**Background**
A specialist maker of driverless trucks, selling through dealers, needs an autonomous reach forklift. Its customers are small warehouses and factories that move pallets between floor and rack around the clock. The truck shares its routes with people and carries no driver. Dealers install and service it.

**Goals**
- Carry 1,000 kg with its centre 500 mm ahead of the fork faces, lift it to 3,000 mm and reach out 500 mm.
- Travel at 1.3 m/s or more on open routes, and lift the rated load at 90 mm/s or more.
- Work six hours between charges.
- Stay on its wheels with 25% overload at full height and full reach.
- Find its way without wires or tracks in the floor.
- Let a dealer change the battery and the drive without dismantling the mast.

**Constraints**
- Width up to 1,250 mm; height in travel up to 2,300 mm; turning radius up to 1,700 mm; own mass up to 2,100 kg.
- Pallets of 1,000 x 1,200 mm, 150 mm high. Forks hang on an ISO 2328 class 2A carriage.
- Indoors and dry, on level concrete with steps and dips up to 7 mm.
- Safety to ISO 3691-4.
- 24 V system. The existing charging station gives 80 A. It touches the truck's right side, seen toward the forks, with power contacts 278 and 366 mm above the floor and data contacts at 322 mm.
- 150 trucks a year. A middle-priced product: cost matters, but not ahead of uptime.
- The maker has a general steel shop with cutting, forming, machining, welding and painting, and regular suppliers of castings, forgings, mouldings, printed parts, gears, hydraulics and electronics.

# The design

**What 1,000 kg does at full reach**

The truck tips about its load wheels. At full reach the load's centre is 750 mm ahead of them, so it pulls with 9.81 kN x 0.75 m = 7.4 kN·m. I estimate the truck's own moment, mast out, at 11.2 kN·m. It would then tip at 1,525 kg, or about 1,420 kg once the raised mast bends.

The counterweight makes this possible. Sixteen steel slabs of 23.5 kg weigh 375 kg and sit 1.13 m behind the load axle, worth 4.2 kN·m. Without them 7.0 kN·m is left, and the rated load tips the truck. Each slab is light enough to lift by hand.

Legs 200 mm shorter would let the forks pass farther beyond them. But the load's lever grows to 950 mm, and even a bare 25% margin then needs some 450 kg more ballast. That breaks the 2,100 kg limit.

**Legs under the pallet, not around it**

Legs outside the pallet would let it come straight back at floor level. Each leg with its wheel is 135 mm wide, so even round the pallet's short side the truck needs 1,000 + 50 + 2 x 135 = 1,320 mm, over the 1,250 allowed. I put the legs 660 mm apart inside. The pallet is picked up ahead of them: at full reach the fork faces stand 150 mm beyond the legs' end plates. It is then raised and drawn back over the wheels.

**Rolling the whole mast forward**

A scissor on the fork carriage could do the reaching. It would put the load at least 500 mm farther from a fixed mast, which raises the mast's bending moment by two thirds. So the mast rolls forward on four 88 mm rollers in channels inside the legs. The load and the mast's weight put about 34 kN on the front pair, 17 kN each. At full reach these rollers stand exactly on the line of the load axles.

One cylinder, bore 50 and rod 28, moves the mast. Its own 4 MPa relief limits the push to 7.9 kN, and contact edges guard the gap that the mast closes.

**Three stages below the scanner's view**

The navigation scanner needs a clear view all round, so it belongs above the mast. A two-stage mast needs strokes of 1,460 mm. With this roller spacing its top stands near 2,275 mm in travel, and a 66 mm scanner window above that passes 2,300. Three strokes of 975 mm keep the mast under 1,750 mm in travel. The window starts at 1,987 mm, on an arch over the body.

The fork tops start at 83 mm and end at 83 + 3 x 975 = 3,008 mm. One ram pushes the middle mast; two pairs of leaf chains carry the motion on at 1:1. The first pair works hardest: (2 x 1,177 + 87) kg x 9.81 / 2 = 12 kN per chain, against 66.7 kN breaking load.

The forks move three times as fast as the ram, so it feels the load three times: 29.4 kN plus 8.3 kN from masts and carriage. On a 63 mm bore that is 12.1 MPa. The pack gives 7 l/min at 15 MPa; 35 mm/s at the ram takes 6.5 l/min and lifts the forks at 105 mm/s. Taken as a 50 mm rod over its full 2,413 mm, the ram buckles at 107 kN, twice the 50 kN at the 16 MPa relief. Spherical washers at both ends and a loose strap keep the masts from bending it.

The uprights are 111 x 38 mm channels, 16 mm thick. The load bends a pair with 7.4 kN·m, or 60 MPa at 61,700 mm³ each. The 78 mm rollers carry up to 10.7 kN, and shims behind them take up the tolerance of welded frames.

**One wheel that drives and steers**

With 60° of steering, a simple push-rod linkage would do, but the rear corner would sweep 1,760 mm. At 90° the truck pivots between its load wheels and sweeps 1,490 mm. That calls for a ring gear: a servo with 46 N·m at its output drives 96 teeth from 17, giving 260 N·m. Turning the 75 mm wide tyre on the spot under 12 kN takes about 0.7 x 12,000 x 0.075 / 4 = 158 N·m.

The 1.5 kW motor gives 108 N·m at the 230 mm wheel, a pull of 939 N. Rolling the loaded truck takes about 2,875 x 9.81 x 0.02 = 564 N.

With the load reached out, the rear wheels together carry only 3.45 kN. Rigid castors could lift the drive wheel off an uneven floor. Sprung ones take 0.3 kN each and move 18 mm up and 8 mm down. With the drive wheel in a 7 mm dip it still carries about 2.5 kN, and its rated pull needs a friction of 0.38. Three 2 mm shims over each castor come out one by one as the drive tyre wears.

Each load wheel carries up to 12.4 kN. Its bonded polyurethane tread is rated 1,400 kg. The axle sees 12.4 kN x 27 mm / 4,210 mm³ = 80 MPa at its shoulder.

**Plate work for 150 trucks**

At this volume castings would need patterns for many large, different pieces. I build the frames from S355 plate and channel: laser cut up to about 25 mm, flame cut above, sawn and welded. Most shapes therefore stay flat, and machining is kept for faces that need it. On the drive plate the slewing bearing's recess and the servo's bore are cut in one set-up, because they set the gears' centres.

Cabinet and head are folded DC01 sheet. The rear cover is vacuum formed ABS, which needs draft and one cheap tool; its small cap is printed in PA12. Forks, rams, chains, drive unit, castors, battery and most electronics are bought, so that dealers can get them.

**Power, cables and stopping**

The lithium iron phosphate battery holds 24 V x 160 Ah = 3.8 kWh. Six hours allow an average of 640 W. At 80 A it refills in about two hours. Copper strips on an acetal block meet the station's contacts.

The lift hose swings between two swivel elbows as the mast reaches. Carriage cables follow the lift in two hanging loops, one held in a trough on the left upright.

Stop buttons and contact edges act through a two-channel safety controller. The obstacle scanner looks away from the forks. The truck may therefore do 1.5 m/s only scanner first, steered straight, mast in and forks low. Otherwise it is held to 0.3 m/s.

**Assembly and service**

Chassis, castors and load wheels come first, then counterweight, drive, pump and battery. The nested mast rolls into the legs from the front, and end plates with rubber buffers close the channels. Forks, bumper, covers, arch, cabinet and head follow.

For service the battery slides out through the right hatch on an acetal liner. The stacks leave all the drive plate's screws open from above; the drive unit lifts on two eye bolts and leaves rearward over the skirt.

**Check against the brief**

- Load and reach: met by sizing, at 1,000 kg and 500 mm; proof load to be tested.
- Lift: 3,008 mm without load. Chain stretch and the mast's bend can use up the 8 mm of margin, so 3,000 mm under load isn't shown. Both must be worked out, and the three strokes lengthened if they take more; then it is to be tested.
- Travel speed: missed among people until the scanner is safety-rated; then met only on straight runs, scanner first, with 1.5 m/s. In curves and forks first it is 0.3 m/s, a weak spot on winding routes. That stays open: more speed there needs a safe steering angle sensor and a second safety-rated scanner toward the forks, and neither is in the model.
- Lift speed: 105 mm/s by pump flow; to be tested under load.
- Six hours: to be tested on a real duty. Steady travel with a load takes 564 N x 1.5 m/s = 846 W or more, so it counts on pauses. If the real duty averages more than 640 W, the battery must grow by the same share, and whether its bay holds that is still to be checked.
- 25% overload: about 42% by estimate; to be tested on a tilting platform. The relief valve can lift up to about 1,290 kg, so a pressure sensor stops the lift at 1,100 kg.
- Width 1,100 mm of 1,250, height 2,090 mm of 2,300, turning radius 1,490 mm of 1,700: met.
- Own mass 1,875 kg of 2,100: met, to be weighed.
- Floor steps of 7 mm: within the castors' travel, but missed from standstill. With the mast in, the load wheels carry 17.8 kN; a square step asks for 0.42 x 17.8 = 7.5 kN, and the drive pushes with 2.8 kN at its peak. Such a step needs a run-up or a ramp. A stronger drive alone would slip: with 9.8 kN on its wheel it needs a friction of 0.77. Stopped at a step, the truck must therefore back off and take it at 0.25 m/s. Its 2,875 kg then bring 90 J and the drive, less rolling drag, adds 2.2 kN x 35 mm = 77 J on the way up, against 17.8 kN x 7 mm = 125 J. This run-up and the grip on dusty floors are to be tested.
- Pallets: met with 1,000 kg from the long side, where the fork tips stand 70 mm past the pallet. From the short side the load's centre moves out to 600 mm, which allows only 1,000 x 750 / 850 = 880 kg. The pallet camera must report the side, and the pressure sensor stop the lift at 1,100 x 750 / 850 = 970 kg when it is the short one or unclear. Whether the camera tells the sides apart is to be tested.
- Fork carriage and charging heights: met, with class 2A bars 407 mm high, power contacts at 278 and 366 mm and data contacts at 322 mm.
- Navigation: to be tested.
- ISO 3691-4: missed at 1.5 m/s among people, because the small obstacle scanner has no safety outputs and the contact edge alone cannot stop the truck in time. It needs a safety-rated scanner. These are larger, so the window in the skirt must grow, and the room toward the drive wheel is to be checked. The rest is to be tested.
- Battery and drive changed with the mast in place: met. The battery is 345 mm high and has 357 mm between liner and shelf; the drive unit, lifted 242 mm, passes over the 222 mm skirt.
- Cost: not costed, so a middle price isn't shown. Parts and work must be priced at 150 trucks a year before release.

**No fast runs among people yet**

The model that follows still has the small scanner, the 160 Ah battery and one lift limit for both pallet sides, and the run-up at steps is not yet programmed. Scanner, lift limit, run-up, lift height under load and costing hold up its release; the battery holds up only the promise of six hours.

design.py (build123d, millimetres) builds the pieces and their assembly, and ends with product, the parts list, where each made piece names the folder of its shop programs. Its other words: bodies: what moves as one, the first standing still; joins: how the copies of a body hold; joints: a tree, each at 0 in the pose drawn; stops: copies that meet at the end of a range; couples: gears, screws, belts and cables; rolls: how it runs on the floor; springs: their two ends; cables: drawn only; order: each copy with the way it comes from, and how far; show: about six seconds of the product at work; along: threaded on before the wire is fixed; carries: the load of its use; yearly: how many are made in a year; spec: the ratings, loads, sizes and flows of such a product; drives: what moves each axis; tools: tool points with their payload; unit: two parts of one bought reducer or screw. Part 1 of 6:

FILE: design.py
"""Driverless reach stacker: 1,000 kg at 500 mm, lift 3,000 mm, reach 500 mm.

x runs across the truck, y toward the fork tips, z up. Plates of the frames are drawn from the truck's
datum in their own plane; the mast stages are drawn fully lowered, and raised where they are placed.
"""
import functools
import math

from build123d import *


RIGHT, LEFT, AHEAD, BACK, UP, DOWN = (1, 0, 0), (-1, 0, 0), (0, 1, 0), (0, -1, 0), (0, 0, 1), (0, 0, -1)
SIDES = (1, -1)
PRESS, SLIDE = 0.03, 0.02  # interference or play of a bearing's ring on its seat
PILOT_PLAY, LEAD_IN = 0.1, 0.5  # play of a spigot in its recess, and the chamfer that leads it in
CLINCH_HOLE = {4: 5.4, 5: 6.4, 6: 8.7}
ON_BASE = (Align.CENTER, Align.CENTER, Align.MIN)
PITCH = {3: 0.5, 4: 0.7, 5: 0.8, 6: 1, 8: 1.25, 10: 1.5, 12: 1.75, 16: 2}
CLEAR = {3: 3.4, 4: 4.5, 5: 5.5, 6: 6.6, 8: 9, 10: 11, 12: 13.5, 16: 17.5}

# Body
HULL_T, HULL_HALF, HULL_R = 8, 400, 140
INSIDE = HULL_HALF - HULL_T
REAR, FRONT = 20, 625
SKIRT_LOW, SKIRT_TOP, HULL_TOP, BODY_TOP = 100, 222, 748, 784
HULL_EDGE = [(212, SKIRT_TOP), (212, 560), (268, HULL_TOP)]  # rear edge of each side, y and z
HATCH_Y, HATCH_TOP, HATCH_GAP = 397, 570, 2
HATCH_SCREWS = [(y, z) for y in (407, 615) for z in (215, 535)]
CASTOR_SLOT_END, CASTOR_SLOT_TOP, CASTOR_SLOT_ANGLE = 332, 136, 18
WINDOW_HALF, WINDOW_LOW, WINDOW_TOP = 38, 108, 198
WINDOW_SCREWS = [(s * 58, 153) for s in SIDES]
LEAD_GLAND = (320, 220)
CLEARANCE, FRAME_Z = 70, 180  # underside and top of the legs
DECK_T, DECK_EDGE = 25, 150
DECK_TOP = FRAME_Z + DECK_T
BULKHEAD_Y, BULKHEAD_T, WALL_T, SHELF_Z, SHELF_T = 375, 40, 20, 562, 12
BAY_REAR, BAY_FRONT = BULKHEAD_Y + BULKHEAD_T, FRONT - WALL_T
BAY_MID, BAY_FLOOR, SHELF_TOP = (BAY_REAR + BAY_FRONT) / 2, FRAME_Z + WALL_T, SHELF_Z + SHELF_T
LID_T, LID_REAR = 2, 277
LID_SCREWS = [(s * 250, y) for y in (BULKHEAD_Y + BULKHEAD_T / 2, FRONT - WALL_T / 2) for s in SIDES]
LID_WAY = (345, 305)  # harness outlet
COVER_T, COVER_HALF, COVER_R, COVER_EDGE_R, COVER_FRONT = 4, 390, 110, 20, 275
COVER_TOP, COVER_SLOPE, COVER_DRAFT = 735, 11, 3
COVER_SCREWS = [(s * 125, 225) for s in SIDES]  # across and up the slope
CAP_D, CAP_H, CAP_AT, CAP_SCREW_R = 150, 33, 168, 58
STAY_T, STAY_W, STAY_SCREWS = 3, 40, (725, 750)
TONGUE_X = 110
SLAB_T, SLABS, SLAB_INNER, SLAB_OUTER, SLAB_GAP, SLAB_R = 50, 8, 175, 378, 6, 125  # the stacks leave the whole drive plate open
SLAB_RODS, DUCT = [(202, 75), (202, 338)], (330, 280)
WELL_X, WELL_REAR, WELL_Z, WELL_T, WELL_R = 50, 40, 175, 100, 135  # the weights beside the drive wheel, and the room that it steers in
STACK_TOP, HEAT_PLATE_T = DECK_TOP + SLABS * SLAB_T, 10
HOSE_WAYS, SHELF_WAY_D = dict(shelf=(-355, 450), wall=(-20, 610)), 50
BATTERY_SOCKET_AT, BATTERY_SOCKET, BATTERY_PLUG_H, BATTERY_POLES = (338, 450), (64, 34, 42), 46, (-18, 0, 18)  # minus, plus and bus
BATTERY_SOCKET_SCREWS = [(BATTERY_SOCKET_AT[0] + s * 41, BATTERY_SOCKET_AT[1]) for s in SIDES]
REACH_PORTS, REACH_PORT_Z = [(-282, y) for y in (437, 477)], BAY_FLOOR + 20
MAST_GLAND = (-355, 725)  # grips the cable that loops to the reach carriage
WALL_EDGE_X, WALL_EDGE_Z = 300, (260, 680)  # contact edges in the gap that the mast closes
WALL_GLANDS = [(s * WALL_EDGE_X, MAST_GLAND[1]) for s in SIDES]
LINER_T, LINER_SCREWS = 5, [(x, BAY_MID + y) for x in (-200, 300) for y in (-55, 55)]

# Steered drive wheel and castors
STEER_Y, DRIVE_WHEEL_D, DRIVE_WHEEL_W, WHEEL_BOLT_R = 215, 230, 75, 45
MODULE, RING_TEETH, PINION_TEETH, GEAR_W, BACKLASH = 3, 96, 17, 25, 0.3
RING_Z, SLEW_H, SLEW_D, SLEW_SPLIT, SLEW_BORE = 295, 35, 250, 195, 140
SLEW_INNER_R, SLEW_OUTER_R, PINION_ANGLE = 80, 114, 39
GEAR_CENTRES = MODULE * (RING_TEETH + PINION_TEETH) / 2
PINION_AT = (GEAR_CENTRES * math.sin(math.radians(PINION_ANGLE)), STEER_Y - GEAR_CENTRES * math.cos(math.radians(PINION_ANGLE)))
STOP_RING_T, STOP_ARM_W, STOP_ARM_L, STOP_POST_D, STOP_POST_R, STEER_LIMIT = 8, 30, 145, 25, 139, 95
SLEW_Z, SLEW_RECESS = RING_Z + GEAR_W + STOP_RING_T, 3
DRIVE_PLATE_Z = SLEW_Z + SLEW_H + 2 - SLEW_RECESS
DRIVE_PLATE_TOP = DRIVE_PLATE_Z + DECK_T
DRIVE_PLATE_SCREWS = [(s * (DECK_EDGE + WALL_T / 2), y) for s in SIDES for y in (165, 255, 345)]
SHIELD_Z, SHIELD_T, SHIELD_POSTS = RING_Z - 9, 2, [(135, 345), (-135, 345), (0, 48)]
SERVO_NOSE_D, SERVO_HOLES, SERVO_SHAFT_D, KEY_W = 80, 38, 20, 6
CASTOR_X, CASTOR_Y, CASTOR_D, CASTOR_W, CASTOR_TRAIL = 315, 223, 125, 50, 35
CASTOR_PLATE, CASTOR_HOLES = (135, 110, 10), [(x, y) for x in (-52.5, 52.5) for y in (-40, 40)]  # standard plate, holes 105 x 80
CASTOR_SHIMS, CASTOR_SHIM_T = 3, 2  # one comes out for every 2 mm that the drive tyre wears
CASTOR_TOP = FRAME_Z - CASTOR_SHIMS * CASTOR_SHIM_T
CASTOR_PIVOT, CASTOR_SWING = (42, 72), (-6, 13.5)  # the sprung arm lets the wheel drop 8 and rise 18
CASTOR_SPRINGS, CASTOR_SPRING_Z, CASTOR_SPRING = [(s * 47, -10) for s in SIDES], 88, (28, 20, 60)  # wire 4, 27 N/mm, 68 long when free
LIFTING_HOLES = [(s * 140, STEER_Y - 10) for s in SIDES]  # M10, for the eye bolts that the drive unit is lifted by

# Safety switches, M12 x 1
SWITCH_D, SWITCH_L, SWITCH_THREAD, SWITCH_GAP, SWITCH_OUT = 12, 75, 65, 2.5, 15
SWITCH_LUG_H, SWITCH_LUG_T, STRAIGHT_SWITCH_R, MAST_IN_Y = 25, 10, 137, 390

ROLLER_D, ROLLER_W, ROLLER_BORE = 78, 23, 40  # 10.7 kN at most
REACH_ROLLER_D, REACH_ROLLER_W, REACH_ROLLER_BORE = 88, 30, 45  # 17 kN at most
TRACK_PLAY, SIDE_PLAY, STUB_HOLE = 1, 0.3, 25  # shims behind each roller set the side play
RAIL_T, RAIL_H, REACH_RAIL_H = 16, 38, 46
RAIL_W, REACH_RAIL_W = (d + TRACK_PLAY + 2 * RAIL_T for d in (ROLLER_D, REACH_ROLLER_D))

# Legs and load wheels
LEG_BACK, LEG_T, LEG_LOW, LEG_KNEE, LEG_END, CHEEK_T = 376, 55, 80, 529, 1425, 16
RAIL_TIP, RAIL_TOP, REACH_ROLLER_Z = LEG_BACK - REACH_RAIL_H, CLEARANCE + REACH_RAIL_W, CLEARANCE + REACH_RAIL_W / 2
AXLE_Y, LOAD_WHEEL_D, LOAD_WHEEL_W, LOAD_WHEEL_X, HUB_D = 1335, 180, 60, LEG_BACK + CHEEK_T + 3, 140
AXLE_D, AXLE_ROOT_D, WHEEL_BEARING_D, WHEEL_BEARING_W, WHEEL_BEARING_IN = 35, 45, 72, 17, 3  # 6207
AXLE_COLLAR_D, AXLE_COLLAR_T, PLUG_WELD = 58, 5, 6
WHEEL_ARCH_R, WHEEL_GUARD_W, WHEEL_GUARD_T, WHEEL_GUARD_ARC = LOAD_WHEEL_D / 2 + 7, 55, 4, (-20, 55)
LEG_END_SCREWS, END_PLATE_T, AXLE_CAP_T = (100, 160), 10, 5
BUFFER_AT, BUFFER_L, BUFFER_SPACER = (RAIL_TIP + 15, REACH_ROLLER_Z), 25, (16, 8, 23)  # squeezed 2 at full reach

# Bumper and charging block
BUMPER_REAR, BUMPER_HALF, BUMPER_R, BUMPER_KNEE, BUMPER_TIP = -100, 520, 300, 310, (445, 520)
CARRIER_T, RIM_T, EDGE_T = 30, 5, 25
BUMPER_POSTS, BUMPER_POST_SUNK = [(242, 60), (372, 340)], 20
CHARGE_Y, CHARGE_Z, CHARGE_L, CHARGE_H, CHARGE_DEPTH, BLOCK_T, BLOCK_BEVEL = 268, 322, 244, 170, 50, 20, 8
CHARGE_SCREWS = [(u, v) for u in (-40, 70) for v in (-22, 22)]
CHARGE_WAY = (40, 0)
STRIP_L, STRIP_W, PILOT_L, PILOT_W, STRIP_T, STRIP_SUNK, STRIP_R = 170, 24, 64, 18, 5, 3, 5
STRIP_AT, PILOT_AT = [(10, v) for v in (-44, 44)], [(10 + s * (STRIP_L - PILOT_L) / 2, 0) for s in SIDES]
STRIP_HOLES, PILOT_HOLES = (-63, -21, 21, 63), (-18, 18)
TERMINAL_AT, TERMINAL_D, TERMINAL_SPIGOT, TERMINAL_OUT, TERMINAL_THREAD = -42, 16, 10, 12, 16

MAST_Y, MAST_LOW, STAGE_GAP = 935, 75, 4
MAST_REAR, MAST_FRONT = MAST_Y - RAIL_W / 2, MAST_Y + RAIL_W / 2
OUTER_X, MIDDLE_X, INNER_X, CARRIAGE_X = (RAIL_TIP - 10 - k * (RAIL_H + STAGE_GAP) for k in range(4))
OUTER_TOP, MIDDLE_TOP, INNER_TOP = 1490, 1640, 1490
STROKE, RAISED = 975, 145
REACH, REACHED = 500, 100
MIDDLE_ROLLERS, INNER_ROLLERS, CARRIAGE_ROLLERS, REACH_ROLLER_Y = (110, 490), (110, 600), (100, 474), 510  # as far apart as the stroke allows
REACH_ROLLERS = [(REACH_ROLLER_Y, REACH_ROLLER_Z + TRACK_PLAY / 2), (MAST_Y, REACH_ROLLER_Z - TRACK_PLAY / 2)]  # each on the flange it bears on, so that the mast stands plumb
TIE_T, TIE_FRONT, OUTER_TIE_Y = 40, 874, (765, 803)
MID_TIE_Z, MID_TIE_T, HEAD_TIE_Z, TOP_TIE_T, CAP_T = 1130, 60, 1570, 60, 30
HEAD_WRAP, OUTER_WRAP = (24, MAST_FRONT - 15), (16, MAST_Y + 10)  # thickness and end of the arms that these two ties lay along the uprights' webs
WRAP_RELIEF = 6  # in the corner of each arm, for the upright's edge
FOOT_TIE_Z, INNER_TIE_Z, ANCHOR_TIE_Z, ANCHOR_BAR_Z = 146, 140, 1220, 240
FOOT_TIE_T, INNER_TIE_T = 30, 60
BASE_TOP, HEAD_TIE_TOP = CLEARANCE + TIE_T, HEAD_TIE_Z + TOP_TIE_T
RAM_Y, RAM_D, RAM_BORE, RAM_ROD, RAM_TOP = 915, 73, 63, 50, 1290
RAM_SEAT_D, RAM_SEAT_H, RAM_SPIGOT, RAM_HOLE = 36, 11, 20, 23  # each end rocks on a spherical washer DIN 6319 for M20
RAM_RING_T, RAM_RING_SQUEEZE, RAM_CAP_T, RAM_RECESS = 5, 0.5, 4, (40, 16)  # a rubber ring under a cap keeps it on its seat
RAM_LOW, RAM_RING_ROOM = BASE_TOP + RAM_SEAT_H, RAM_RING_T - RAM_RING_SQUEEZE
STRAP_Z, STRAP_Y, STRAP_R, STRAP_D, STRAP_L, STRAP_THREAD = 1168, RAM_Y + 3, 47, 10, 166, 95  # the barrel slides and leans in it: 8.5 forward, 3.5 back, 5 to each side
STRAP_HOLES = [(x, STRAP_Z) for x in (STRAP_R, -STRAP_R, 0)]
BASE_HOLES = [(s * 220, 650) for s in SIDES]  # they hold the base on the mill
CHAIN_R, CHAIN_H, SHEAVE_D, SHEAVE_W, GROOVE_W, SHEAVE_DROP = 52, 16, 108, 29, 24, 63
SHEAVE_BEARING_D, SHEAVE_BEARING_W, PIN_D, LUG_T, LUG_R, LUG_GAP = 47, 30, 25, 12, 28, 31  # SL04 5005-PP
FIRST_X, FIRST_Y, SECOND_X, SECOND_Y = 75, 866, 140, 937  # sheaves of the first and second pair of chains
FIRST_Z, SECOND_Z = HEAD_TIE_Z - SHEAVE_DROP, INNER_TOP - SHEAVE_DROP
TONGUE_FRONT = FIRST_Y - CHAIN_R + 15
CAP_SCREWS = [(s * (INNER_X - 11), MAST_Y + y) for s in SIDES for y in (-44, 44)]
CAP_DOWELS, DOWEL_D, DOWEL_SUNK = [(s * (INNER_X - RAIL_T / 2), MAST_Y) for s in SIDES], 8, 15
REACH_X, REACH_Z, REACH_PIN_Y, REACH_EYE_Y, CLEVIS_PIN_D, CLEVIS_GAP = -180, 145, 55, 800, 16, 31
SIDE_SENSOR = (378, 975, 280)
RAM_ELBOW_Y, RAM_ELBOW_Z, RAM_PORT_Z, PUMP_ELBOW_Y, ELBOW_NOSE = 768, 240, 133, 668, 30
ELBOW_STEM_D, ELBOW_FORK_Y, ELBOW_FORK_T = 16, 790, 12
TROUGH_T, TROUGH_DEPTH, TROUGH_Y, TROUGH_Z, LOOP_X = 2, 62, (880, 1032), (780, 1390), -356  # on the left upright
ENCODER_SHELF_Z, ENCODER_SHELF_T, WIRE_LUG_Z, WIRE_LUG_T = 200, 8, 580, 12

# Fork carriage and forks to ISO 2328 class 2A: bars 407 high, lips of 16 that slope at 20 degrees, notches of 16, removal slot of 95
FORK_T, FORK_W, FORK_L, FORK_X, FORK_LOW, HEEL_R, THROAT_R = 35, 100, 1070, 170, 48, 35, 25
TIP_T, TAPER_L = 18, 560
FACE_Y, FACE_T, FACE_HALF, FACE_LOW, FACE_TOP = 1125, 25, RAIL_TIP - 6, 15, 615  # it sinks between the legs
BAR_LOW, BAR_H, WING_W, WING_DEPTH, WING_T = FORK_LOW + 76, 407, 80, 33, 4
BAR_TOP, FORK_BACK, WING_X = BAR_LOW + BAR_H, FACE_Y + FACE_T, FACE_HALF - WING_W / 2
BAR_LIP, BAR_SLOPE, BAR_HALF, REMOVAL_W, REMOVAL_H = 16, 20, FACE_HALF - WING_W, 95, 38
SHANK_TOP, HOOK_W, HOOK_LIP = BAR_TOP + 45, 80, 13
WING_SLOT_Z, WING_WAY_Z, WING_WAY_D = 475, 73, 20
FORK_NOTCHES, NOTCH_W, NOTCH_DEPTH = (70, 120, FORK_X), 16, 13
REST_X, REST_Y, REST_TOP, REST_D, REST_R, REST_FOOT_T = 306, 1165, 950, 25, 65, 8
REST_BAR_D, REST_RAIL_Z, REST_BARS = 16, 660, (-180, -60, 60, 180)
REST_SCREWS = (WING_X - 26, WING_X + 26)
TIP_SENSOR_Y, TIP_SENSOR_HOLES, TIP_SKIN, TIP_SENSOR_H = FORK_T + FORK_L - 40, (-15, 15), 6, 11  # in a pocket under the tip
PALLET_SENSOR_Z, PALLET_CAMERA_Z, PALLET_UNIT, SENSOR_PLATE_T = 108, 146, (40, 32, 24, 5), 6
SENSOR_PLATE_SCREWS = [(s * 30, 215) for s in SIDES]

# Arch
POST_W, POST_D, POST_WALL, POST_R = 40, 60, 3, 6
POST_X, POST_Y, POST_LOW, KNEE_Z, RIDGE_TOP = 430, 295, 510, 1635, 1860
MITRE = 22.5
MITRE_STEP = POST_W / 2 * math.tan(math.radians(MITRE))
POST_L = KNEE_Z - MITRE_STEP - POST_LOW
RIDGE_HALF = POST_X + POST_W / 2 - (RIDGE_TOP - KNEE_Z) - MITRE_STEP
RAFTER_L = (POST_X - RIDGE_HALF) * math.sqrt(2)
POST_WAYS, WAY_D = (835, 1105, 1350), 32
FOOT_T, FOOT_BOLTS = 10, [(POST_Y + y, z) for y in (-45, 45) for z in (530, 606)]
ARCH_REAR, CROSS_ZS, CROSS_H, CROSS_T, CROSS_SCREW_X = POST_Y - POST_D / 2, (1230, 1475), 70, 10, 300

# Cabinet
CAB_HALF, CAB_FACE, CAB_BACK, CAB_LOW, CAB_TOP, CAB_CORNER, CAB_T, PANEL_T = 390, 60, 240, 1185, 1660, 78, 2, 3
DOOR_HALF, DOOR_LOW, DOOR_TOP, DOOR_CORNER, DOOR_R, DOOR_GAP = 342, 1222, 1624, 46, 12, 2
HINGE_X, HINGE_ZS, HINGE_H, LEAF_W, LEAF_T = DOOR_HALF + DOOR_GAP / 2, (1337, 1471), 82, 27, 8
LEAF_HOLES = [(17, z) for z in (-26, 26)]
SCREEN_AT, SCREEN_W, SCREEN_H, GLASS_W, GLASS_H = (-36, 1398), 378, 231, 318, 175
SCREEN_STUDS = [(x, z) for x in (-178, 178) for z in (-80, 80)]
BUTTON_X, STOP_Z, BUTTON_ZS, KEY_Z, BUTTON_HOLE = 200, 1472, (1420, 1366), 1311, 22.5  # 22 mm panel fittings
SPEAKER_AT, SPEAKER_STUDS = (260, 1556), [(-38, 0), (38, 0)]
LATCH_X, LATCH_Z, LATCH_SCREWS, STOP_X = -290, 1468, (-35, -90), 18 - DOOR_HALF
SIDE_STOP, FAN_AT, AERIAL_AT = (145, 1397), (145, 1268), (103, 1495)
FAN_STUDS = [(-41.25, 41.25), (41.25, -41.25)]  # 92 mm fan
GLAND_AT, FLOOR_VENTS, FILTER_W, FILTER_T = (310, 175), [(x, 150) for x in (170, -170, 0)], 100, 6
FILTER_SCREWS = [(FLOOR_VENTS[1][0] + x, FLOOR_VENTS[1][1] + y) for x, y in FAN_STUDS]
HEAD_GLAND = (350, POST_WAYS[2])
STOP_DEPTH, TRIM_T, TRIM_SQUEEZE = 14.5, 2, 0.2  # the angle that the door shuts on, and the rubber under the latch's cam
CHASSIS_Y, CHASSIS_T = 226, 2  # front of the mounting plate
CHASSIS_POSTS = [(x, z) for x in (-260, 260) for z in (1240, 1586)]
BOARD_AT, BOARD_L, BOARD_W, BOARD_T, BOARD_RISE = (10, 1335), 140, 90, 1.6, 8
BOARD_HOLES = [(x, y) for x in (-65, 65) for y in (-40, 40)]
BOARD_PLUGS = {"supply": (-48, -37), "bus": (-22, -37), "inputs": (26, -37), "valves": (-32, 37), "lamps": (12, 37), "fans": (44, 37), "stop": (-53, 37), "charge": (-5, 37)}

# Head
HEAD_T, NOSE_Y, NOSE_HALF, NOSE_R, HEAD_HALF, HEAD_BACK = 2, 118, 46, 30, 165, 325
SHOULDER_Y = NOSE_Y + HEAD_HALF - NOSE_HALF
HEAD_LOW, NOSE_TOP, SHOULDER_TOP, TAIL_TOP = 1835, 1995, 1938, 1920
SLOT_Z, SLOT_H, SLOT_W = 1932, 88, 34
HEAD_DECK_Z, HEAD_BOLT_X, HEAD_WAY_X, FISH_HOLE_D = 1912, 100, 135, 16
HEAD_POSTS = [(s * x, y) for x, y in ((125, 242), (32, 148)) for s in SIDES]
LIDAR_Y, LIDAR_HOLES, CAMERA_HOLES = 228, [(x, y) for x in (-35, 35) for y in (-35, 35)], (1938, 1964)
GUARD_Z, GUARD_LEGS, GUARD_LEG_D = 2062, [(x, y) for x in (-60, 60) for y in (-30, 30)], 8
BEACON_AT, SPOT_AT, SPOT_PIVOT = (62, 186), (-56, 192), 32
SPOT_WAY, SPOT_WAY_D = (SPOT_AT[0], SPOT_AT[1] + 40), 12

# Cased units: length, width, height, screw size, place
POWER_UNITS = {
    "Traction controller": (170, 130, 62, 6, (-292, 178, 90)),
    "Steering drive": (120, 76, 42, 5, (288, 122, 0)),
    "Main contactor": (60, 60, 64, 5, (242, 212, 90)),
    "Charge contactor": (46, 56, 64, 5, (326, 212, 0)),
    "Main fuse": (112, 34, 64, 5, (256, 292, 0)),
    "Drive fuse": (112, 34, 64, 5, (192, 183, 90)),
    "Minus busbar": (76, 30, 20, 5, (272, 340, 0)),
}
PUMP_CONTROLLER = (86, 76, 52, 5, (338, 542, 270))
BODY_JUNCTION, MAST_JUNCTION, FORK_JUNCTION = (200, 70, 36, 5, (0, 690, 0)), (116, 44, 30, 5, (MAST_Y, 700, 90)), (96, 44, 30, 5, (0, 215, 0))
CABINET_UNITS = {
    "Navigation computer": (200, 120, 56, 4, (-150, 1505, 0)),
    "Safety controller": (110, 100, 80, 4, (55, 1515, 0)),
    "Converter": (110, 80, 44, 4, (215, 1515, 0)),
    "Radio router": (110, 80, 34, 4, (-210, 1340, 0)),
    "Terminal strip": (140, 44, 42, 4, (205, 1330, 0)),
}
UNIT_EAR, UNIT_EAR_T = 14, 4
BATTERY_L, BATTERY_W, BATTERY_H = 480, 160, 345
BATTERY_SCREWS = [(s * (BATTERY_L / 2 + 14), BAY_MID + y) for s in SIDES for y in (-25, 25)]
PUMP_SCREWS = [(x, BAY_MID + y) for x in (-15, 45) for y in (-79, 79)]
REACH_WIRE_UNIT, LIFT_WIRE_UNIT = (70, 56, 56, 5), (90, 80, 80, 5)
LIFT_WIRE_AT, REACH_WIRE_AT = (-275, 1045), (150, 470)
REACH_EYE = (REACH_WIRE_AT[0], 720)  # where the draw wire is hooked on


# ---------------------------------------------------------------- features

def mirrored(points):
    return [(s * x, y) for s in SIDES for x, y in points]


def symmetric(half):
    """An outline from its right half."""
    return [*half, *((-x, y) for x, y in reversed(half) if x)]


def around(radius, count, start=0, centre=(0, 0)):
    turns = [math.radians(start + 360 * k / count) for k in range(count)]
    return [(centre[0] + radius * math.cos(a), centre[1] + radius * math.sin(a)) for a in turns]


def shifted(points, by):
    return [(x + by[0], y + by[1]) for x, y in points]


def outline(points, mode=Mode.ADD):
    Polygon(*points, align=None, mode=mode)


def patch(u0, u1, v0, v1, radius=0, mode=Mode.ADD):
    with Locations(((u0 + u1) / 2, (v0 + v1) / 2)):
        if radius:
            RectangleRounded(u1 - u0, v1 - v0, radius, mode=mode)
        else:
            Rectangle(u1 - u0, v1 - v0, mode=mode)


def holes(points, d):
    with Locations(*points):
        Circle(d / 2, mode=Mode.SUBTRACT)


def corners(sketch, points):
    """The vertices of a sketch nearest to these points."""
    return [sketch.vertices().sort_by_distance((*p, 0))[0] for p in points]


def grille(centre, radii, width, arcs):
    """Rings of curved slots round a centre hole."""
    with Locations(centre):
        Circle(width * 0.75, mode=Mode.SUBTRACT)
        for radius in radii:
            web = math.degrees((width + 3.5) / radius)
            for k in range(arcs):
                SlotArc(Edge.make_circle(radius, start_angle=k * 360 / arcs + web / 2, end_angle=(k + 1) * 360 / arcs - web / 2), width, mode=Mode.SUBTRACT)


def block(x0, x1, y0, y1, z0, z1, mode=Mode.ADD):
    with Locations(((x0 + x1) / 2, (y0 + y1) / 2, (z0 + z1) / 2)):
        Box(x1 - x0, y1 - y0, z1 - z0, mode=mode)


def rounds(points, along, d, length, mode=Mode.ADD):
    with Locations(*[Plane(p, z_dir=along) for p in points]):
        Cylinder(d / 2, length, align=ON_BASE, mode=mode)


def disc(d, z0, z1, mode=Mode.ADD):
    rounds([(0, 0, z0)], UP, d, z1 - z0, mode)


def drilled(points, along, d, depth):
    rounds(points, along, d, depth, Mode.SUBTRACT)


def tapped(points, along, d, depth):
    """Blind threads, with the tap drill three pitches deeper."""
    drilled(points, along, round(d - PITCH[d], 1), depth + 3 * PITCH[d])
    drilled(points, along, d, depth)


def countersunk(points, along, d, depth):
    """Seats for ISO 10642 heads."""
    drilled(points, along, CLEAR[d], depth)
    with Locations(*[Plane(p, z_dir=along) for p in points]):
        Cone(1.12 * d, d / 2, 0.62 * d, align=ON_BASE, mode=Mode.SUBTRACT)


def folded(line, t, radii):
    """The section of a sheet whose middle runs along line, with these radii inside its bends."""
    points = [Vector(p) for p in line]
    ways = [(b - a).normalized() for a, b in zip(points, points[1:])]
    beside = [Vector(-w.Y, w.X) * (t / 2) for w in ways]
    edges = [Edge.make_line(points[k] - beside[k], points[k] + beside[k]) for k in (0, -1)]
    for side in SIDES:
        here = points[0] + beside[0] * side
        for k, radius in enumerate(radii):
            turn = math.radians(ways[k].get_angle(ways[k + 1]))
            hand = math.copysign(1, ways[k].cross(ways[k + 1]).Z)
            tangent = (radius + t / 2) * math.tan(turn / 2)
            start = points[k + 1] - ways[k] * tangent + beside[k] * side
            end = points[k + 1] + ways[k + 1] * tangent + beside[k + 1] * side
            centre = points[k + 1] - ways[k] * tangent + beside[k] * (hand * (2 * radius / t + 1))
            crown = centre + ((start + end) / 2 - centre).normalized() * (start - centre).length
            edges += [Edge.make_line(here, start), Edge.make_three_point_arc(start, crown, end)]
            here = end
        edges.append(Edge.make_line(here, points[-1] + beside[-1] * side))
    return Face(Wire(edges))


def fold(plane, line, t, radii, width):
    """A folded strip, from the plane along its normal."""
    extrude(plane * folded(line, t, radii), amount=width, dir=plane.z_dir)


def turned(profile):
    """A body of revolution about z, from radii and heights."""
    revolve(Face(Wire.make_polygon([(r, 0, z) for r, z in profile])), Axis.Z)


def gear_face(teeth):
    """Involute teeth of 20 degrees, one of them on +x."""
    pitch_r = MODULE * teeth / 2
    base_r, tip_r, root_r = pitch_r * math.cos(math.radians(20)), pitch_r + MODULE, pitch_r - 1.25 * MODULE
    involute = lambda r: math.tan(a := math.acos(min(base_r / r, 1))) - a
    half = lambda r: (math.pi * MODULE / 2 - BACKLASH) / (2 * pitch_r) + involute(pitch_r) - involute(r)
    at = lambda r, a: Vector(r * math.cos(a), r * math.sin(a))
    foot = root_r + 0.3 * MODULE  # where the round of the root begins
    low = max(base_r, foot)
    edges, step = [], 2 * math.pi / teeth
    for k in range(teeth):
        a = k * step
        for side in SIDES:
            edges.append(Edge.make_three_point_arc(*(at(r, a + side * half(r)) for r in (low, pitch_r + 0.1 * MODULE, tip_r))))
            if foot < low:
                edges.append(Edge.make_line(at(foot, a + side * half(low)), at(low, a + side * half(low))))
        edges.append(Edge.make_three_point_arc(at(tip_r, a - half(tip_r)), at(tip_r, a), at(tip_r, a + half(tip_r))))
        edges.append(Edge.make_three_point_arc(at(foot, a + half(low)), at(root_r, a + step / 2), at(foot, a + step - half(low))))
    return Face(Wire(edges))


def unit_holes(length, place):
    """The two fixing holes of a cased unit."""
    return around(length / 2 + UNIT_EAR / 2, 2, place[2], place[:2])


# ---------------------------------------------------------------- chassis

def make_hull():
    """Skirt and both sides in one plate, rolled at the rear corners."""
    x, y = HULL_HALF - HULL_T / 2, REAR + HULL_T / 2
    centre = (HULL_HALF - HULL_R, REAR + HULL_R)
    slant = (centre[0] + 2 * HULL_R, centre[1] - 2 * HULL_R * math.tan(math.radians(CASTOR_SLOT_ANGLE)))
    with BuildPart() as part:
        fold(Plane.XY.offset(SKIRT_LOW), [(x, FRONT), (x, y), (-x, y), (-x, FRONT)], HULL_T, [HULL_R - HULL_T] * 2, HULL_TOP - SKIRT_LOW)
        with BuildSketch(Plane.YZ):
            outline([(0, SKIRT_LOW), (HATCH_Y, SKIRT_LOW), (HATCH_Y, HATCH_TOP), (FRONT, HATCH_TOP), (FRONT, HULL_TOP), *reversed(HULL_EDGE), (0, SKIRT_TOP)])
            holes(FOOT_BOLTS, 8)
        extrude(amount=HULL_HALF + 1, both=True, mode=Mode.INTERSECT)
        with BuildSketch():  # the castors swing out through these slots
            for s in SIDES:
                outline([(s * u, v) for u, v in (centre, slant, (slant[0], CASTOR_SLOT_END), (centre[0], CASTOR_SLOT_END))])
        extrude(amount=CASTOR_SLOT_TOP, mode=Mode.SUBTRACT)
        with BuildSketch(Plane.XZ):
            patch(-WINDOW_HALF, WINDOW_HALF, WINDOW_LOW, WINDOW_TOP, 4)
        extrude(amount=-2 * REAR, mode=Mode.SUBTRACT)
        drilled([(u, REAR, z) for u, z in WINDOW_SCREWS], AHEAD, CLEAR[5], HULL_T)
        for points, d in ((shifted(CHARGE_SCREWS, (CHARGE_Y, CHARGE_Z)), 6), (shifted([CHARGE_WAY], (CHARGE_Y, CHARGE_Z)), 40), ([LEAD_GLAND], 12)):
            drilled([(HULL_HALF, v, z) for v, z in points], LEFT, d, HULL_T)
    return part.part


def make_deck():
    """Carries a castor below and a counterweight stack above."""
    rear = REAR + HULL_T
    with BuildPart() as part:
        with BuildSketch() as plan:
            patch(DECK_EDGE, INSIDE, rear, BULKHEAD_Y)
            fillet(corners(plan, [(INSIDE, rear)]), HULL_R - HULL_T)
            holes(shifted(CASTOR_HOLES, (CASTOR_X, CASTOR_Y)) + BUMPER_POSTS, 10)
            holes(SLAB_RODS, 16)
        extrude(amount=DECK_T)
    return part.part


def make_drive_wall():
    with BuildPart() as part:
        with BuildSketch(Plane.YZ):
            patch(WELL_REAR, BULKHEAD_Y, DECK_TOP, DRIVE_PLATE_Z)
        extrude(amount=WALL_T)
        tapped([(WALL_T / 2, y, DRIVE_PLATE_Z) for x, y in DRIVE_PLATE_SCREWS if x > 0], DOWN, 10, 22)
    return part.part


def hatch_threads(y0, y1):
    for s in SIDES:
        tapped([(s * INSIDE, y - y0, z) for y, z in HATCH_SCREWS if y0 < y < y1], (-s, 0, 0), 5, 14)
    tapped([(x, y - y0, BODY_TOP - LID_T) for x, y in LID_SCREWS if y0 < y < y1], DOWN, 6, 12)


def cross_wall():
    """A wall across the body, notched over the reach rails."""
    outline(symmetric([(RAIL_TIP, FRAME_Z), (RAIL_TIP, RAIL_TOP), (INSIDE, RAIL_TOP), (INSIDE, BODY_TOP - LID_T)]))


def make_bulkhead():
    """Between drive bay and battery bay."""
    with BuildPart() as part:
        with BuildSketch(Plane.XZ):
            cross_wall()
            for s in SIDES:  # cable windows
                patch(s * 265 - 90, s * 265 + 90, 635, 740, 20, Mode.SUBTRACT)
            patch(-100, 100, 742, BODY_TOP + 20, 10, Mode.SUBTRACT)  # for the valves' leads
        extrude(amount=-BULKHEAD_T)
        hatch_threads(BULKHEAD_Y, BAY_REAR)
        tapped([(x, 0, z) for x, _ in COVER_SCREWS for z in STAY_SCREWS], AHEAD, 6, 12)
        tapped([(x, 0, z) for x, z in unit_holes(BODY_JUNCTION[0], BODY_JUNCTION[4])], AHEAD, 5, 10)
    return part.part


def make_front_wall():
    with BuildPart() as part:
        with BuildSketch(Plane.XZ):
            cross_wall()
            holes([HOSE_WAYS["wall"]], WAY_D)
            holes([MAST_GLAND], 16)
            holes(WALL_GLANDS, 12)
        extrude(amount=-WALL_T)
        hatch_threads(BAY_FRONT, FRONT)
    return part.part


def make_battery_floor():
    """Between the reach rails."""
    with BuildPart() as part:
        with BuildSketch():
            patch(-RAIL_TIP, RAIL_TIP, BAY_REAR, BAY_FRONT)
            holes(REACH_PORTS, 22)
            holes(BATTERY_SCREWS, 8)
        extrude(amount=WALL_T)
        tapped([(x, y, 0) for x, y in unit_holes(REACH_WIRE_UNIT[0], (*REACH_WIRE_AT, 0))], UP, 5, 11)
        tapped([(x, y, WALL_T) for x, y in LINER_SCREWS], DOWN, 4, 10)
    return part.part


def make_battery_liner():
    """The battery slides out on it."""
    with BuildPart() as part:
        with BuildSketch():
            patch(-BATTERY_L / 2 - 28, RAIL_TIP, BAY_MID - BATTERY_W / 2, BAY_MID + BATTERY_W / 2, 5)
            holes(BATTERY_SCREWS, CLEAR[8])
        extrude(amount=LINER_T)
        countersunk([(x, y, LINER_T) for x, y in LINER_SCREWS], DOWN, 4, LINER_T)
    return part.part


def make_pump_shelf():
    """The battery's socket is let into it, so that nothing of the truck's hangs in the battery's way."""
    with BuildPart() as part:
        with BuildSketch():
            patch(-INSIDE, INSIDE, BAY_REAR, BAY_FRONT)
            holes([HOSE_WAYS["shelf"]], SHELF_WAY_D)
            with Locations(BATTERY_SOCKET_AT):
                RectangleRounded(BATTERY_SOCKET[0] + 1, BATTERY_SOCKET[1] + 1, 3, mode=Mode.SUBTRACT)
            holes(PUMP_SCREWS, 8)
            holes(unit_holes(PUMP_CONTROLLER[0], PUMP_CONTROLLER[4]) + BATTERY_SOCKET_SCREWS, 5)
        extrude(amount=SHELF_T)
    return part.part


def channel(length, width=RAIL_W, height=RAIL_H):
    """Mast channel along z, its back on y = 0 and its flanges toward +y."""
    outer, inner = width / 2, width / 2 - RAIL_T
    extrude(Face(Wire.make_polygon(symmetric([(outer, 0), (outer, height), (inner, height), (inner, RAIL_T)]))), amount=length, dir=UP)


def make_reach_rail():
    with BuildPart() as part:
        channel(LEG_END - BULKHEAD_Y, REACH_RAIL_W, REACH_RAIL_H)
    return part.part


def make_leg_beam():
    with BuildPart() as part:
        with BuildSketch(Plane.YZ):
            patch(LEG_KNEE, AXLE_Y - 50, LEG_LOW, FRAME_Z)
            holes([(AXLE_Y, LOAD_WHEEL_D / 2)], 2 * WHEEL_ARCH_R)
        extrude(amount=LEG_T)
    return part.part


def make_leg_gusset():
    with BuildPart() as part:
        with BuildSketch():
            outline([(LEG_BACK, HATCH_Y), (HULL_HALF, HATCH_Y), (LEG_BACK + LEG_T, LEG_KNEE), (LEG_BACK, LEG_KNEE)])
        extrude(amount=FRAME_Z - LEG_LOW)
    return part.part


def make_wheel_cheek():
    low, rear = 45, AXLE_Y - 65
    with BuildPart() as part:
        with BuildSketch(Plane.YZ):
            outline([(rear, low), (LEG_END - 30, low), (LEG_END, low + 30), (LEG_END, FRAME_Z), (rear + 35, FRAME_Z), (rear, FRAME_Z - 35)])
            holes([(AXLE_Y, LOAD_WHEEL_D / 2)], AXLE_ROOT_D + 0.4)
        extrude(amount=CHEEK_T)
        tapped([(CHEEK_T / 2, LEG_END, z) for z in LEG_END_SCREWS], BACK, 8, 20)
    return part.part


def make_wheel_guard():
    """Arches over the load wheel, from the leg beam's end."""
    middle, (rear, front) = WHEEL_ARCH_R + WHEEL_GUARD_T / 2, WHEEL_GUARD_ARC

    def tangent(angle, run):
        a = math.radians(angle)
        return AXLE_Y + middle * math.sin(a) + run * math.cos(a), LOAD_WHEEL_D / 2 + middle * math.cos(a) - run * math.sin(a)

    knee = tangent(rear, middle * math.tan(math.radians(front - rear) / 2))
    with BuildPart() as part:
        fold(Plane.YZ, [tangent(rear, -15), knee, tangent(front, 10)], WHEEL_GUARD_T, [WHEEL_ARCH_R], WHEEL_GUARD_W)
    return part.part


AXLE_THREAD, HUB_WEB_D = 24, WHEEL_BEARING_D - 8
AXLE_SHOULDER = LOAD_WHEEL_X + WHEEL_BEARING_IN - LEG_BACK
AXLE_L = AXLE_SHOULDER + LOAD_WHEEL_W - 2 * WHEEL_BEARING_IN - 0.5


def make_load_axle():
    """Its collar is fillet welded to the cheek, and its root plug welded from behind."""
    root, collar, seat, face = AXLE_ROOT_D / 2, AXLE_COLLAR_D / 2, (AXLE_D - SLIDE) / 2, CHEEK_T + AXLE_COLLAR_T
    with BuildPart() as part:
        turned([(0, PLUG_WELD), (root - 2, PLUG_WELD), (root, PLUG_WELD + 2), (root, CHEEK_T), (collar, CHEEK_T), (collar, face), (root, face),
                (root, AXLE_SHOULDER), (seat, AXLE_SHOULDER), (seat, AXLE_L - 1), (seat - 1, AXLE_L), (0, AXLE_L)])
        tapped([(0, 0, AXLE_L)], DOWN, 12, AXLE_THREAD)
    return part.part


def make_wheel_hub():
    rim, seat, web, deep = HUB_D / 2, (WHEEL_BEARING_D - PRESS) / 2, HUB_WEB_D / 2, WHEEL_BEARING_IN + WHEEL_BEARING_W
    half = [(rim, 1), (rim - 1, 0), (seat + 1, 0), (seat, 1), (seat, deep), (web, deep)]
    with BuildPart() as part:
        turned(half + [(r, LOAD_WHEEL_W - z) for r, z in reversed(half)])
    return part.part


def sleeve(outer, bore, length):
    with BuildPart() as part:
        disc(outer, 0, length)
        disc(bore, 0, length, Mode.SUBTRACT)
    return part.part


WHEEL_SPACER = (45, 36, LOAD_WHEEL_W - 2 * (WHEEL_BEARING_IN + WHEEL_BEARING_W))
BUMPER_POST = (25, CLEAR[10], FRAME_Z - SKIRT_LOW + BUMPER_POST_SUNK)
CABINET_SPACER = (25, 13, ARCH_REAR + POST_R - CAB_BACK)


def make_wheel_spacer():
    """Between the inner rings."""
    return sleeve(*WHEEL_SPACER)


def make_axle_cap():
    return sleeve(46, CLEAR[12], AXLE_CAP_T)


def make_rail_end():
    """Shuts the rail and carries the reach buffer."""
    with BuildPart() as part:
        with BuildSketch(Plane.XZ):
            patch(RAIL_TIP, LEG_BACK + CHEEK_T + 2, CLEARANCE + 5, FRAME_Z, 4)
            holes([(LEG_BACK + CHEEK_T / 2, z) for z in LEG_END_SCREWS], CLEAR[8])
            holes([BUFFER_AT], CLEAR[6])
        extrude(amount=-END_PLATE_T)
    return part.part


def make_buffer_spacer():
    return sleeve(*BUFFER_SPACER)


def lug(radius, reach, bore, t):
    """An eye about the origin on a foot at +y."""
    with BuildPart() as part:
        with BuildSketch():
            Circle(radius)
            patch(-radius, radius, 0, reach)
            holes([(0, 0)], bore)
        extrude(amount=t)
    return part.part


def make_clevis_lug():
    return lug(22, FRAME_Z - REACH_Z, CLEVIS_PIN_D, LUG_T)


def headed_pin(d, head, grip, groove_d, groove_w):
    """Its head bears on z = 0; the groove takes a retaining ring."""
    r, end = d / 2, -grip - groove_w - PIN_TIP
    with BuildPart() as part:
        turned([(0, PIN_HEAD_H), (head / 2 - 1, PIN_HEAD_H), (head / 2, PIN_HEAD_H - 1), (head / 2, 0), (r, 0), (r, -grip), (groove_d / 2, -grip), (groove_d / 2, -grip - groove_w), (r, -grip - groove_w), (r, end + 1), (r - 1, end), (0, end)])
    return part.part


CLEVIS_GRIP, SHEAVE_GRIP = CLEVIS_GAP + 2 * LUG_T + 1, LUG_GAP + 2 * LUG_T + 1
PIN_HEAD_H, PIN_TIP = 4, 3
CLEVIS_PIN, SHEAVE_PIN = (CLEVIS_PIN_D - 0.1, 22, CLEVIS_GRIP, 12, 1.4), (PIN_D - 0.04, 32, SHEAVE_GRIP, 23.9, 1.3)


def make_clevis_pin():
    """Groove for DIN 6799 size 12."""
    return headed_pin(*CLEVIS_PIN)


def slab_plan(rod_hole):
    rear = REAR + HULL_T + SLAB_GAP
    with BuildSketch() as plan:
        patch(SLAB_INNER, SLAB_OUTER, rear, BULKHEAD_Y - SLAB_GAP)
        fillet(corners(plan, [(SLAB_OUTER, rear)]), SLAB_R)
        patch(DUCT[0], INSIDE + 20, DUCT[1], BULKHEAD_Y + 20, 10, Mode.SUBTRACT)
        holes(SLAB_RODS, rod_hole)
    return plan.sketch


def make_counterweight():
    """Notched for the cables that rise beside it."""
    with BuildPart() as part:
        extrude(slab_plan(20), amount=SLAB_T)
    return part.part


def make_well_weight():
    """Welded into the drive wheel's well, under the steering gears."""
    with BuildPart() as part:
        with BuildSketch():
            patch(WELL_X, DECK_EDGE, WELL_REAR, BULKHEAD_Y)
            holes([(0, STEER_Y)], 2 * WELL_R)
        extrude(amount=WELL_T)
    return part.part


def make_castor_shim():
    with BuildPart() as part:
        with BuildSketch():
            RectangleRounded(*CASTOR_PLATE)
            holes(CASTOR_HOLES, CLEAR[10])
        extrude(amount=CASTOR_SHIM_T)
    return part.part


def make_switch_lug():
    return lug(15, SWITCH_LUG_H, SWITCH_D, SWITCH_LUG_T)


def heat_plate(side):
    with BuildPart() as part:
        extrude(slab_plan(CLEAR[16]), amount=HEAT_PLATE_T)
        if side < 0:
            mirror(about=Plane.YZ, mode=Mode.REPLACE)
        for length, _, _, d, place in POWER_UNITS.values():
            if place[0] * side > 0:
                drilled([(x, y, 0) for x, y in unit_holes(length, place)], UP, d, HEAT_PLATE_T)
    return part.part


def make_right_heat_plate():
    return heat_plate(1)


def make_left_heat_plate():
    return heat_plate(-1)


# ---------------------------------------------------------------- steering

SERVO_SCREWS = [(PINION_AT[0] + x, PINION_AT[1] + y) for x in (-SERVO_HOLES, SERVO_HOLES) for y in (-SERVO_HOLES, SERVO_HOLES)]
SLEW_SCREWS, MOTOR_SCREWS = around(SLEW_OUTER_R, 6, PINION_ANGLE), around(SLEW_INNER_R, 6)
PINION_W = GEAR_W + 2
KEY_DEPTH = SERVO_SHAFT_D / 2 + 2.8
STOP_ARM_ANGLE = PINION_ANGLE + 90  # away from the pinion
STOP_SWING = STEER_LIMIT + math.degrees(math.asin((STOP_ARM_W + STOP_POST_D) / 2 / STOP_POST_R))
STOP_POSTS = [around(STOP_POST_R, 1, STOP_ARM_ANGLE + s * STOP_SWING, (0, STEER_Y))[0] for s in SIDES]
STOP_POST_L = DRIVE_PLATE_Z - RING_Z - GEAR_W - 1
STRAIGHT_SWITCH_AT = around(STRAIGHT_SWITCH_R, 1, STOP_ARM_ANGLE, (0, STEER_Y))[0]  # sees the stop arm within 6 degrees of straight


def drive_plate_blank(servo_bore):
    half = DECK_EDGE + WALL_T
    with BuildPart() as part:
        with BuildSketch():
            patch(-half, half, REAR + 12, BULKHEAD_Y - 10, 8)
            holes([(0, STEER_Y)], SLEW_SPLIT + 5)
            holes([PINION_AT], servo_bore)
            holes(SERVO_SCREWS, 8)
            holes(shifted(SLEW_SCREWS, (0, STEER_Y)), CLEAR[8])
            holes(DRIVE_PLATE_SCREWS, CLEAR[10])
            holes(SHIELD_POSTS, 6)
            holes(STOP_POSTS, CLEAR[12])
            holes(LIFTING_HOLES, 10)
            holes([STRAIGHT_SWITCH_AT], SWITCH_D)
        extrude(amount=DECK_T)
    return part.part


def make_drive_plate():
    """The slewing bearing's recess and the servo's bore, cut in one set-up, set the gears' centres."""
    with BuildPart() as part:
        add(drive_plate_blank(SERVO_NOSE_D))
        drilled([(0, STEER_Y, 0)], UP, SLEW_D, SLEW_RECESS)
    return part.part


def make_stop_ring():
    """Clamped between ring gear and slewing bearing; its arm meets a post at each end of the steering."""
    with BuildPart() as part:
        with BuildSketch():
            Circle(SLEW_SPLIT / 2 - 1)
            Rectangle(STOP_ARM_L, STOP_ARM_W, align=(Align.MIN, Align.CENTER), rotation=STOP_ARM_ANGLE)
            holes([(0, 0)], SLEW_BORE + 0.5)
            holes(MOTOR_SCREWS, CLEAR[8])
        extrude(amount=STOP_RING_T)
    return part.part


def make_stop_post():
    with BuildPart() as part:
        disc(STOP_POST_D, 0, STOP_POST_L)
        tapped([(0, 0, STOP_POST_L)], DOWN, 12, 24)
    return part.part


SHIELD_POST = (12, 7, DRIVE_PLATE_Z - SHIELD_Z - SHIELD_T)


def make_gear_guard():
    """Shuts the steering gears off from below."""
    with BuildPart() as part:
        with BuildSketch():
            patch(2 - DECK_EDGE, DECK_EDGE - 2, REAR + 12, BULKHEAD_Y - 10, 8)
            holes([(0, STEER_Y)], 206)
            holes([PINION_AT], 16)
            holes(SHIELD_POSTS, CLEAR[6])
        extrude(amount=SHIELD_T)
    return part.part


def make_gear_guard_post():
    return sleeve(*SHIELD_POST)


def make_ring_gear():
    """Centred on the spigot of the drive gearbox."""
    with BuildPart() as part:
        with BuildSketch():
            add(gear_face(RING_TEETH))
            holes([(0, 0)], SLEW_BORE)
            holes(MOTOR_SCREWS, CLEAR[8])
        extrude(amount=GEAR_W)
    return part.part

def make_steering_pinion():
    """Keyway to DIN 6885."""
    with BuildPart() as part:
        with BuildSketch():
            add(gear_face(PINION_TEETH))
            holes([(0, 0)], SERVO_SHAFT_D)
            patch(0, KEY_DEPTH, -KEY_W / 2, KEY_W / 2, mode=Mode.SUBTRACT)
        extrude(amount=PINION_W)
    return part.part


# ---------------------------------------------------------------- covers, bumper, charging block

COVER_PLANE = Plane((0, REAR, COVER_TOP), x_dir=RIGHT, z_dir=(0, -math.sin(math.radians(COVER_SLOPE)), math.cos(math.radians(COVER_SLOPE))))
CAP_SCREWS_AT = around(CAP_SCREW_R, 3, 270)


def on_cover(u, v, w=0):
    """A point on the cover's sloping top: across, up the slope, and above it."""
    return tuple(COVER_PLANE.from_local_coords((u, v, w)))


def cover_body(inset, front=COVER_FRONT, low=SKIRT_TOP + 1):
    """The cover as a solid, this far inside its skin."""
    half = lambda y: COVER_HALF - inset - (COVER_FRONT - y) * math.tan(math.radians(COVER_DRAFT))
    rear = REAR + inset
    with BuildPart() as part:
        with BuildSketch(Plane.XY.offset(low)) as plan:
            outline(symmetric([(half(rear), rear), (half(front), front)]))
            fillet(plan.vertices().group_by(Axis.Y)[0], COVER_R - inset)
        extrude(amount=2 * COVER_TOP)
        split(bisect_by=COVER_PLANE.offset(-inset), keep=Keep.BOTTOM)
        top = part.faces().sort_by(Axis.Z)[-1]
        fillet(top.edges().sort_by(Axis.Y)[:-1], COVER_EDGE_R - inset)
    return part.part


def make_rear_cover():
    """Its sides tuck in behind the hull's."""
    inward = -COVER_PLANE.z_dir
    with BuildPart() as part:
        add(cover_body(0))
        add(cover_body(COVER_T, COVER_FRONT + 1, SKIRT_TOP - 1), mode=Mode.SUBTRACT)
        drilled([on_cover(u, v) for u, v in COVER_SCREWS], inward, CLEAR[6], COVER_T)
        drilled([on_cover(u, CAP_AT + v) for u, v in CAP_SCREWS_AT], inward, 4.5, COVER_T)
    return part.part


def make_cover_cap():
    wall = 3
    with BuildPart() as part:
        disc(CAP_D, 0, CAP_H)
        fillet(part.edges().sort_by(Axis.Z)[-1], 14)
        offset(amount=-wall, openings=part.faces().sort_by(Axis.Z)[0])
        rounds([(x, y, 0) for x, y in CAP_SCREWS_AT], UP, 9, CAP_H - 2)
        drilled([(x, y, 0) for x, y in CAP_SCREWS_AT], UP, 2.8, 12)
    return part.part


def make_cover_tongue():
    """Glued inside the cover; it drops behind the skirt."""
    glued, skirt = REAR + COVER_T, REAR + HULL_T + 0.5
    with BuildPart() as part:
        with BuildSketch(Plane.YZ):
            outline([(glued, 32), (glued, 1), (skirt, 1), (skirt, -9), (skirt + 2, -14), (skirt + 5, -14), (skirt + 5, 32)])
        extrude(amount=20, both=True)
    return part.part


def make_cover_stay():
    _, knee_y, knee_z = on_cover(0, COVER_SCREWS[0][1] + 22, -COVER_T - STAY_T / 2)
    _, tip_y, tip_z = on_cover(0, COVER_SCREWS[0][1] - 16, -COVER_T - STAY_T / 2)
    y = BULKHEAD_Y - STAY_T / 2
    with BuildPart() as part:
        fold(Plane.YZ.offset(-STAY_W / 2), [(tip_y, tip_z), (knee_y, knee_z), (y, knee_z), (y, STAY_SCREWS[0] - 12)], STAY_T, [STAY_T] * 2, STAY_W)
        drilled([on_cover(0, COVER_SCREWS[0][1], -COVER_T)], -COVER_PLANE.z_dir, CLINCH_HOLE[6], STAY_T)
        drilled([(0, BULKHEAD_Y, z) for z in STAY_SCREWS], BACK, CLEAR[6], STAY_T)
    return part.part


def make_battery_lid():
    """Its ways are open to the rear, so that it slides off the harnesses."""
    x, z, front = HULL_HALF - LID_T / 2, BODY_TOP - LID_T / 2, FRONT + 1.5 * LID_T
    low, flat = HULL_TOP + 1, HULL_HALF - 3 * LID_T
    with BuildPart() as part:
        fold(Plane.XZ.offset(-FRONT + LID_T), [(x, low), (x, z), (-x, z), (-x, low)], LID_T, [LID_T] * 2, FRONT - LID_T - LID_REAR)
        fold(Plane.YZ.offset(-flat), [(BAY_FRONT, z), (front, z), (front, low)], LID_T, [LID_T], 2 * flat)
        drilled([(u, v, BODY_TOP) for u, v in LID_SCREWS], DOWN, CLEAR[6], LID_T)
        drilled([(u, v, BODY_TOP) for u, v in mirrored([LID_WAY])], DOWN, WAY_D, LID_T)
        for u, v in mirrored([LID_WAY]):
            block(u - 8, u + 8, LID_REAR, v, BODY_TOP - LID_T, BODY_TOP, Mode.SUBTRACT)
    return part.part


def battery_hatch(side):
    with BuildPart() as part:
        with BuildSketch(Plane.YZ):
            patch(HATCH_Y + HATCH_GAP, FRONT, FRAME_Z + HATCH_GAP, HATCH_TOP - HATCH_GAP, 2)
            patch(470, 540, 496, 518, 8, Mode.SUBTRACT)  # hand hold
            for k in range(4):  # vents, each shorter than the one above
                length = 70 - 15 * k
                with Locations((558 - length / 2, 350 - 26 * k - length / 8)):
                    SlotOverall(length, 10, rotation=14, mode=Mode.SUBTRACT)
        extrude(amount=side * HULL_T)
        countersunk([(side * HULL_T, y, z) for y, z in HATCH_SCREWS], (-side, 0, 0), 5, HULL_T)
    return part.part


def make_right_hatch():
    return battery_hatch(1)


def make_left_hatch():
    return battery_hatch(-1)


SCANNER_W, SCANNER_Y, SCANNER_Z, BRACKET_T = 60, 28, 110, 3
SCANNER_HOLES = [(s * 18, SCANNER_Z + 24) for s in SIDES]
